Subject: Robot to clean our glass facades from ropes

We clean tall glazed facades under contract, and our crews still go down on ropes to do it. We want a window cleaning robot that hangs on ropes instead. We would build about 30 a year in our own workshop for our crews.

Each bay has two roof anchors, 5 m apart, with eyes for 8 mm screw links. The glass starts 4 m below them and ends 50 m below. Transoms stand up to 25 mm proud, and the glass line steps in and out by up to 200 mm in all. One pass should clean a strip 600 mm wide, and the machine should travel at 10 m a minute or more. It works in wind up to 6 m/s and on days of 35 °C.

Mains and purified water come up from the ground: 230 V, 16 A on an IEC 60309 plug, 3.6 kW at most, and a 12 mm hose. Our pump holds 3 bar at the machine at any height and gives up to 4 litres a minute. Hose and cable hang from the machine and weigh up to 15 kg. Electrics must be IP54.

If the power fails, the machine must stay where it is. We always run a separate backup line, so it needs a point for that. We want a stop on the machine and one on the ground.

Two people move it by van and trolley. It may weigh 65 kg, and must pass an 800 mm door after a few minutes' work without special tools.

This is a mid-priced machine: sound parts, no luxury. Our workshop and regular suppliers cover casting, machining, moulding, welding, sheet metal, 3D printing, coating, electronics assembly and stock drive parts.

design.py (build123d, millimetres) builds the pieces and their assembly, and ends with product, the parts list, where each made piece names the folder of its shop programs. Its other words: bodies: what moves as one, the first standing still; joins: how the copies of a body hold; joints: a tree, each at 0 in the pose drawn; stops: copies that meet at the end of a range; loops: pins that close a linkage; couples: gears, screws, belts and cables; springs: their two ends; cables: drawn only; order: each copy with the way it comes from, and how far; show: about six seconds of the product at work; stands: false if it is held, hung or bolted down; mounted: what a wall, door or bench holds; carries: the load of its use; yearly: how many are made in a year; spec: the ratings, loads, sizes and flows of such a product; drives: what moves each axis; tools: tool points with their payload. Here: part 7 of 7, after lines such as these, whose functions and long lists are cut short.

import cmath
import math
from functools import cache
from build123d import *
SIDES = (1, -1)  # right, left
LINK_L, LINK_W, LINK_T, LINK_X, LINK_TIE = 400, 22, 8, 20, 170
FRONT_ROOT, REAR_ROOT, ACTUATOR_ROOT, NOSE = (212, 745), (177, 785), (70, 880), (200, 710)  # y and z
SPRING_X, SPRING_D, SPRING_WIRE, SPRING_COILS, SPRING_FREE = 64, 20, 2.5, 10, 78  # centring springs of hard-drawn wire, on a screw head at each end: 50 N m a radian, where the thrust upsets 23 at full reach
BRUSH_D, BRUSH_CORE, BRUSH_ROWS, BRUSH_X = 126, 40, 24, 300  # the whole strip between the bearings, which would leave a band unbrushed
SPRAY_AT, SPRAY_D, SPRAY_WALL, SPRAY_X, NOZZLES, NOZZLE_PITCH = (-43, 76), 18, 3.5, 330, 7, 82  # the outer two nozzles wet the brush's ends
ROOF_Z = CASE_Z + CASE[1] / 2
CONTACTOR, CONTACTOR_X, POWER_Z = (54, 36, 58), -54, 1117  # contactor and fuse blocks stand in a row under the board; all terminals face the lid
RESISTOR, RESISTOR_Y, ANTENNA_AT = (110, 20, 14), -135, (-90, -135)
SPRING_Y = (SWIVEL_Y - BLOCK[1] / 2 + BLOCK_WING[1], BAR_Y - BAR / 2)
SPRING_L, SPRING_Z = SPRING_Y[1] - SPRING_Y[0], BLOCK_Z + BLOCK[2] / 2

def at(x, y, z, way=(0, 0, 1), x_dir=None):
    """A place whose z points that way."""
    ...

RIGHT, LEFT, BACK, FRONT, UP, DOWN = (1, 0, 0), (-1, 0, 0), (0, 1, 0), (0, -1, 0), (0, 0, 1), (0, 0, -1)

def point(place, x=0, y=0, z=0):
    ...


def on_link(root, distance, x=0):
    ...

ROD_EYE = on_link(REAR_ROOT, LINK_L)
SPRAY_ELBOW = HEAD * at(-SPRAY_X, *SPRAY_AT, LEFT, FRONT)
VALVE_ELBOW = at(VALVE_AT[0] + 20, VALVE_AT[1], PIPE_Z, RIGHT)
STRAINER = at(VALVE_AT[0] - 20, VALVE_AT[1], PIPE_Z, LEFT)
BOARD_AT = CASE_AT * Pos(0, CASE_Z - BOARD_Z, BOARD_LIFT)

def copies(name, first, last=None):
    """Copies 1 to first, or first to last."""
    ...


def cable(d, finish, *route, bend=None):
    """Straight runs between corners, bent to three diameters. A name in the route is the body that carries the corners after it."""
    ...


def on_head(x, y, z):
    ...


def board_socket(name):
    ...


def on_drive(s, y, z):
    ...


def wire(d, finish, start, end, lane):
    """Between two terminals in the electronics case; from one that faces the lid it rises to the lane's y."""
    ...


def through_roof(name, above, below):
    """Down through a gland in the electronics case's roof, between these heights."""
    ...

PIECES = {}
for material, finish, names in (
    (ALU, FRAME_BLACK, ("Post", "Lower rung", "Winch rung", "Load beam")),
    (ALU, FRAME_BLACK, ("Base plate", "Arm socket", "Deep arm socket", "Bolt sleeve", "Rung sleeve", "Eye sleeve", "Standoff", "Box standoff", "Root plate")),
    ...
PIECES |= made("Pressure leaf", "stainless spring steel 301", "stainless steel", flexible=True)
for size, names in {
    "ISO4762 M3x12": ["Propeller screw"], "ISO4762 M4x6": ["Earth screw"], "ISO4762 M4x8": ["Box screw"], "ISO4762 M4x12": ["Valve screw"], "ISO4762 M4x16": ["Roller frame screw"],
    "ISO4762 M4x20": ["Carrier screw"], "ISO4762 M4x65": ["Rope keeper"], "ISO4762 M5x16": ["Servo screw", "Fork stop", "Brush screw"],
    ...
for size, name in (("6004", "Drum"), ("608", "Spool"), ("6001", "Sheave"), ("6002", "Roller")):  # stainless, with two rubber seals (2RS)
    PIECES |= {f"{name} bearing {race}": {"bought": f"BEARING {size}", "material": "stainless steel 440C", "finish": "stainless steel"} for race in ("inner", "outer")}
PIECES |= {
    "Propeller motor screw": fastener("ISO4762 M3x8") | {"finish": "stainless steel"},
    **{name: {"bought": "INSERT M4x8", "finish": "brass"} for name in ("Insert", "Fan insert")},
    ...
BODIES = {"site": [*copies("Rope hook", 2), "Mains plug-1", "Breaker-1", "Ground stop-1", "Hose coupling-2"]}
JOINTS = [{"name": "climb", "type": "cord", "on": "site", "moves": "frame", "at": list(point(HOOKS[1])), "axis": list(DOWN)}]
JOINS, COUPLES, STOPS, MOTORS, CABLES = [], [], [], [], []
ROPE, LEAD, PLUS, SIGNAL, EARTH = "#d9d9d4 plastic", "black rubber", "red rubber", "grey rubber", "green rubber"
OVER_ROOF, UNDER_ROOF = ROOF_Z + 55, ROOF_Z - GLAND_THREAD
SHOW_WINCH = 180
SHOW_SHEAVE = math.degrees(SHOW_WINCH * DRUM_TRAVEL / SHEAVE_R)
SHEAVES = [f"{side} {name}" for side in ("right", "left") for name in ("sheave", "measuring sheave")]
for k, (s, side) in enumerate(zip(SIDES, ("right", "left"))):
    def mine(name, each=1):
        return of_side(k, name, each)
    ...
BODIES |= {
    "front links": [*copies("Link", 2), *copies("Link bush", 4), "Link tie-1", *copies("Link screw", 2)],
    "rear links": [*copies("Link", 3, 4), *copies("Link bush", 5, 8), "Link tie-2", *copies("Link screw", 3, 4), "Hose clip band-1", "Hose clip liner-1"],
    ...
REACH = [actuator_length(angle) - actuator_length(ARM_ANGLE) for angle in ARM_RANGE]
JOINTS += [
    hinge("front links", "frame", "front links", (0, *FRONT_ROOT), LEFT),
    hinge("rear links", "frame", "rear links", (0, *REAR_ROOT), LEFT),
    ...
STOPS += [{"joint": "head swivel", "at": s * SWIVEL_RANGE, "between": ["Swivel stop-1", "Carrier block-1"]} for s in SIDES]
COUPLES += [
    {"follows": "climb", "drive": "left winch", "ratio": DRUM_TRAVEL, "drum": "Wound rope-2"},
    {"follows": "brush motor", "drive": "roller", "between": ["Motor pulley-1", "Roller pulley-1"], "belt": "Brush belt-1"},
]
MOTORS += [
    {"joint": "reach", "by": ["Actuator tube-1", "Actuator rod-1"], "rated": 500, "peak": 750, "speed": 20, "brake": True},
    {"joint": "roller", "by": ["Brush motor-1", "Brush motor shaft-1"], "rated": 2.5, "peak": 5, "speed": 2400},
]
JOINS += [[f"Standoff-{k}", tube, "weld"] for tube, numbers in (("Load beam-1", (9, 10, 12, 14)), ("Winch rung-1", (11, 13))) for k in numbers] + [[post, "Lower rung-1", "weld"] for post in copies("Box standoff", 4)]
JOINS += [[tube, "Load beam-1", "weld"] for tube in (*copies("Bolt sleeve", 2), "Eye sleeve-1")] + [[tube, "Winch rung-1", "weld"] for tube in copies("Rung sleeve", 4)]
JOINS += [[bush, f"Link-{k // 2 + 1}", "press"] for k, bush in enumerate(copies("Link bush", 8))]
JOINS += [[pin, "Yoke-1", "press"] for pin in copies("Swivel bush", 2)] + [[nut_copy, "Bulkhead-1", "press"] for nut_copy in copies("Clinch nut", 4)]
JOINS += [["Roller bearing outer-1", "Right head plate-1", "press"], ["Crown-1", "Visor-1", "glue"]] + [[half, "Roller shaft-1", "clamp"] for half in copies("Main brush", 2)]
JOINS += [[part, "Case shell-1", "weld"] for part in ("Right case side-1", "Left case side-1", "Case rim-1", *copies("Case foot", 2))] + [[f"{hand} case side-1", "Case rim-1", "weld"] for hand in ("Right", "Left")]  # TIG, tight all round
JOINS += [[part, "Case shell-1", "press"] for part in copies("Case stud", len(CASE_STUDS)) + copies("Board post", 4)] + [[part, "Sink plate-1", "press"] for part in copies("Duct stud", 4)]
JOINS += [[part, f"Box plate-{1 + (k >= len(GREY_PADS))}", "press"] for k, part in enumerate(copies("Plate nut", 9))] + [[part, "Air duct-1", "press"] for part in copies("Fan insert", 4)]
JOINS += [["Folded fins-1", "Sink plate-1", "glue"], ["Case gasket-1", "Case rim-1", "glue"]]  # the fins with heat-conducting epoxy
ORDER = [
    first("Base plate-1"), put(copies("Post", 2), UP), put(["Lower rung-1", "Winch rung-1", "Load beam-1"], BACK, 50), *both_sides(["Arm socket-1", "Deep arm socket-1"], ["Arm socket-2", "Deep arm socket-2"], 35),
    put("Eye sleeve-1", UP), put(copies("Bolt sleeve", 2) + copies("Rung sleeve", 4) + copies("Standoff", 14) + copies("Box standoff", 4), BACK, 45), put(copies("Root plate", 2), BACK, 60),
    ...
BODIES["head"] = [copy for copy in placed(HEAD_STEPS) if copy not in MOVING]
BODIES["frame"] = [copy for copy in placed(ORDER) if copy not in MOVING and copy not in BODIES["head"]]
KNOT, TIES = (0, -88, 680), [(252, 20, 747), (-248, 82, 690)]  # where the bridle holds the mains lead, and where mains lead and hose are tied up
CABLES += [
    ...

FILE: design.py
    cable(4, LEAD, (45, RESISTOR_Y, ROOF_Z + RESISTOR[2]), (45, RESISTOR_Y, 1287), *through_roof("resistor", 1287, 1222), (78, -104, 1204), point(on_drive(1, -106, 1204))),
    cable(1.2, LEAD, (*ANTENNA_AT, UNDER_ROOF), (*ANTENNA_AT, 1235), (-25, -130, 1235), point(BOARD_AT, 8, 10, 22), point(BOARD_AT, 8, 10, 5)),
    wire(3, SIGNAL, at(CONTACTOR_X + 18, -132, POWER_Z + CONTACTOR[1] / 2), board_socket("contactor"), -132),
]

product = {
    "name": "Rope-hung facade cleaning robot",
    "yearly": 30,
    "pieces": PIECES,
    "bodies": BODIES,
    "joins": JOINS,
    "joints": JOINTS,
    "stops": STOPS,
    "loops": [{"between": ["front links", "carrier"], "at": list(on_link(FRONT_ROOT, LINK_L)), "axis": list(RIGHT)}, {"between": ["actuator rod", "carrier"], "at": list(ROD_EYE), "axis": list(RIGHT)}],
    "couples": COUPLES,
    "springs": [{"copy": f"Centring spring-{k + 1}", **{end: [body, list(on_head(s * SPRING_X, y, SPRING_Z))] for end, body, y in zip(("from", "to"), ("carrier", "head"), SPRING_Y)}} for k, s in enumerate(SIDES)],
    "drives": MOTORS,
    "tools": [{"on": "Main brush-1", "at": list(on_head(0, BRUSH_D / 2, 0)), "payload_kg": 2}, {"on": "Base plate-1", "at": list(KNOT), "payload_kg": 15}],  # water in the bristles; hanging hose and mains lead
    # 230 V, 16 A: plug, breaker with emergency stop on the ground, 3 x 2.5 mm2 to coupler and inlet, terminals in the right grey box, three supplies, the rear one by a plug; earth to that box's plate, the frame and the supplies.
    # 48 V, 75 A from the three supplies, each by its own 2 x 4 mm2 lead to the supply bar and the return bar, the rear one by a plug. From the supply bar through the 100 A contactor to the fuse block's stud, in 16 mm2;
    # from there through a 20 A fuse each, in 2.5 mm2: both servo drives and both speed controllers, which are set to draw 15 A each at most. From the supply bar through the auxiliary holder's first fuse, 15 A:
    # the converter (10.5 A). 70.5 A in all; a climb at full thrust takes 46 A. Every load returns to the return bar, on 48 V and on 24 V.
    # 24 V, 20 A from the converter to the auxiliary holder's other three fuses: 2 A for the controller board (1.5 A), 15 A for the actuator driver (3 A) and the brush driver (10 A), 1 A for the two fans (0.4 A),
    # which run whenever the supplies do; through the board, valve, contactor coil, distance sensors and load pins.
    # 5 V, 1 A from the controller board: camera, length and angle sensors; 3.3 V for its controller, radio and attitude sensor.
    # Each servo's motor, brake and encoder share one orange cable from its drive; the brake resistor hangs on the right drive's chopper. The controller keeps 50 N in each rope.
    # Each limit switch opens its drive's own limit inputs, whatever the controller does: 1 m below the hook, and with 17 turns left on the drum.
    # Drives and speed controllers take their orders over CAN, each from its own socket of the board.
    # Each pin-out has a keyed plug of its own. JST XH: 2 ways for valve and contactor, 3 distance sensors, 4 servo drives, 5 feed, 6 stop button, 7 rope guides. JST PH: 3 speed controllers, 4 camera.
    # The stop button's two contacts hold the board's two force-guided relays, whose contacts in series feed the contactor's coil, the water valve, both servo drives' torque-off inputs and, by a core of
    # the cable to the grey boxes, the enable inputs of the brush and actuator drivers. The watchdog drops them too, and they pull in again only at a new start, and only if both have opened.
    # When they open, or the stop on the ground cuts the mains, the brakes close.
    "cables": CABLES,
    "order": ORDER,
    "show": [
        {"move": {"right propeller": 1080, "left propeller": 1080, "reach": REACH[0]}, "seconds": 1},
        {"move": {"right propeller": 2700, "left propeller": 2700, "left winch": -SHOW_WINCH, "right winch": -SHOW_WINCH, "right rope guide": 12, **dict.fromkeys(SHEAVES, -SHOW_SHEAVE)}, "seconds": 1.5},
        {"move": {"right propeller": 4320, "left propeller": 4320, "reach": REACH[1], "roller": 720, "head swivel": 6}, "seconds": 1.5},
        {"move": {"right propeller": 6480, "left propeller": 6480, "reach": 0, "roller": 2880, "head swivel": 0, "left winch": 0, "right winch": 0, "right rope guide": 0, **dict.fromkeys(SHEAVES, 0)}, "seconds": 2},
    ],
    "carries": [{"on": copies("Bridle eye", 2), "newtons": 150}],
    "stands": False,
    "mounted": [*copies("Rope hook", 2), "Mains plug-1", "Hose coupling-2"],  # the hooks hang on the roof's anchors; plug, breaker and coupling lie on the ground, up to 60 m below
    "spec": {
        "grams": 50000,
        "volts": 230, "watts": 3600, "ip": 54,  # of the electrics; the shell is open below
        "flows": [
            {"of": "water", "bar": 3, "in": list(point(STRAINER, z=60)), "out": list(point(VALVE_ELBOW, 7, 0, 14)), "bore": 5},
            {"of": "water", "bar": 3, "in": list(point(SPRAY_ELBOW, 7, 0, 14)), "out": list(on_head(0, SPRAY_AT[0] + SPRAY_D / 2 + 7, SPRAY_AT[1])), "bore": 1},
        ],
    },
}
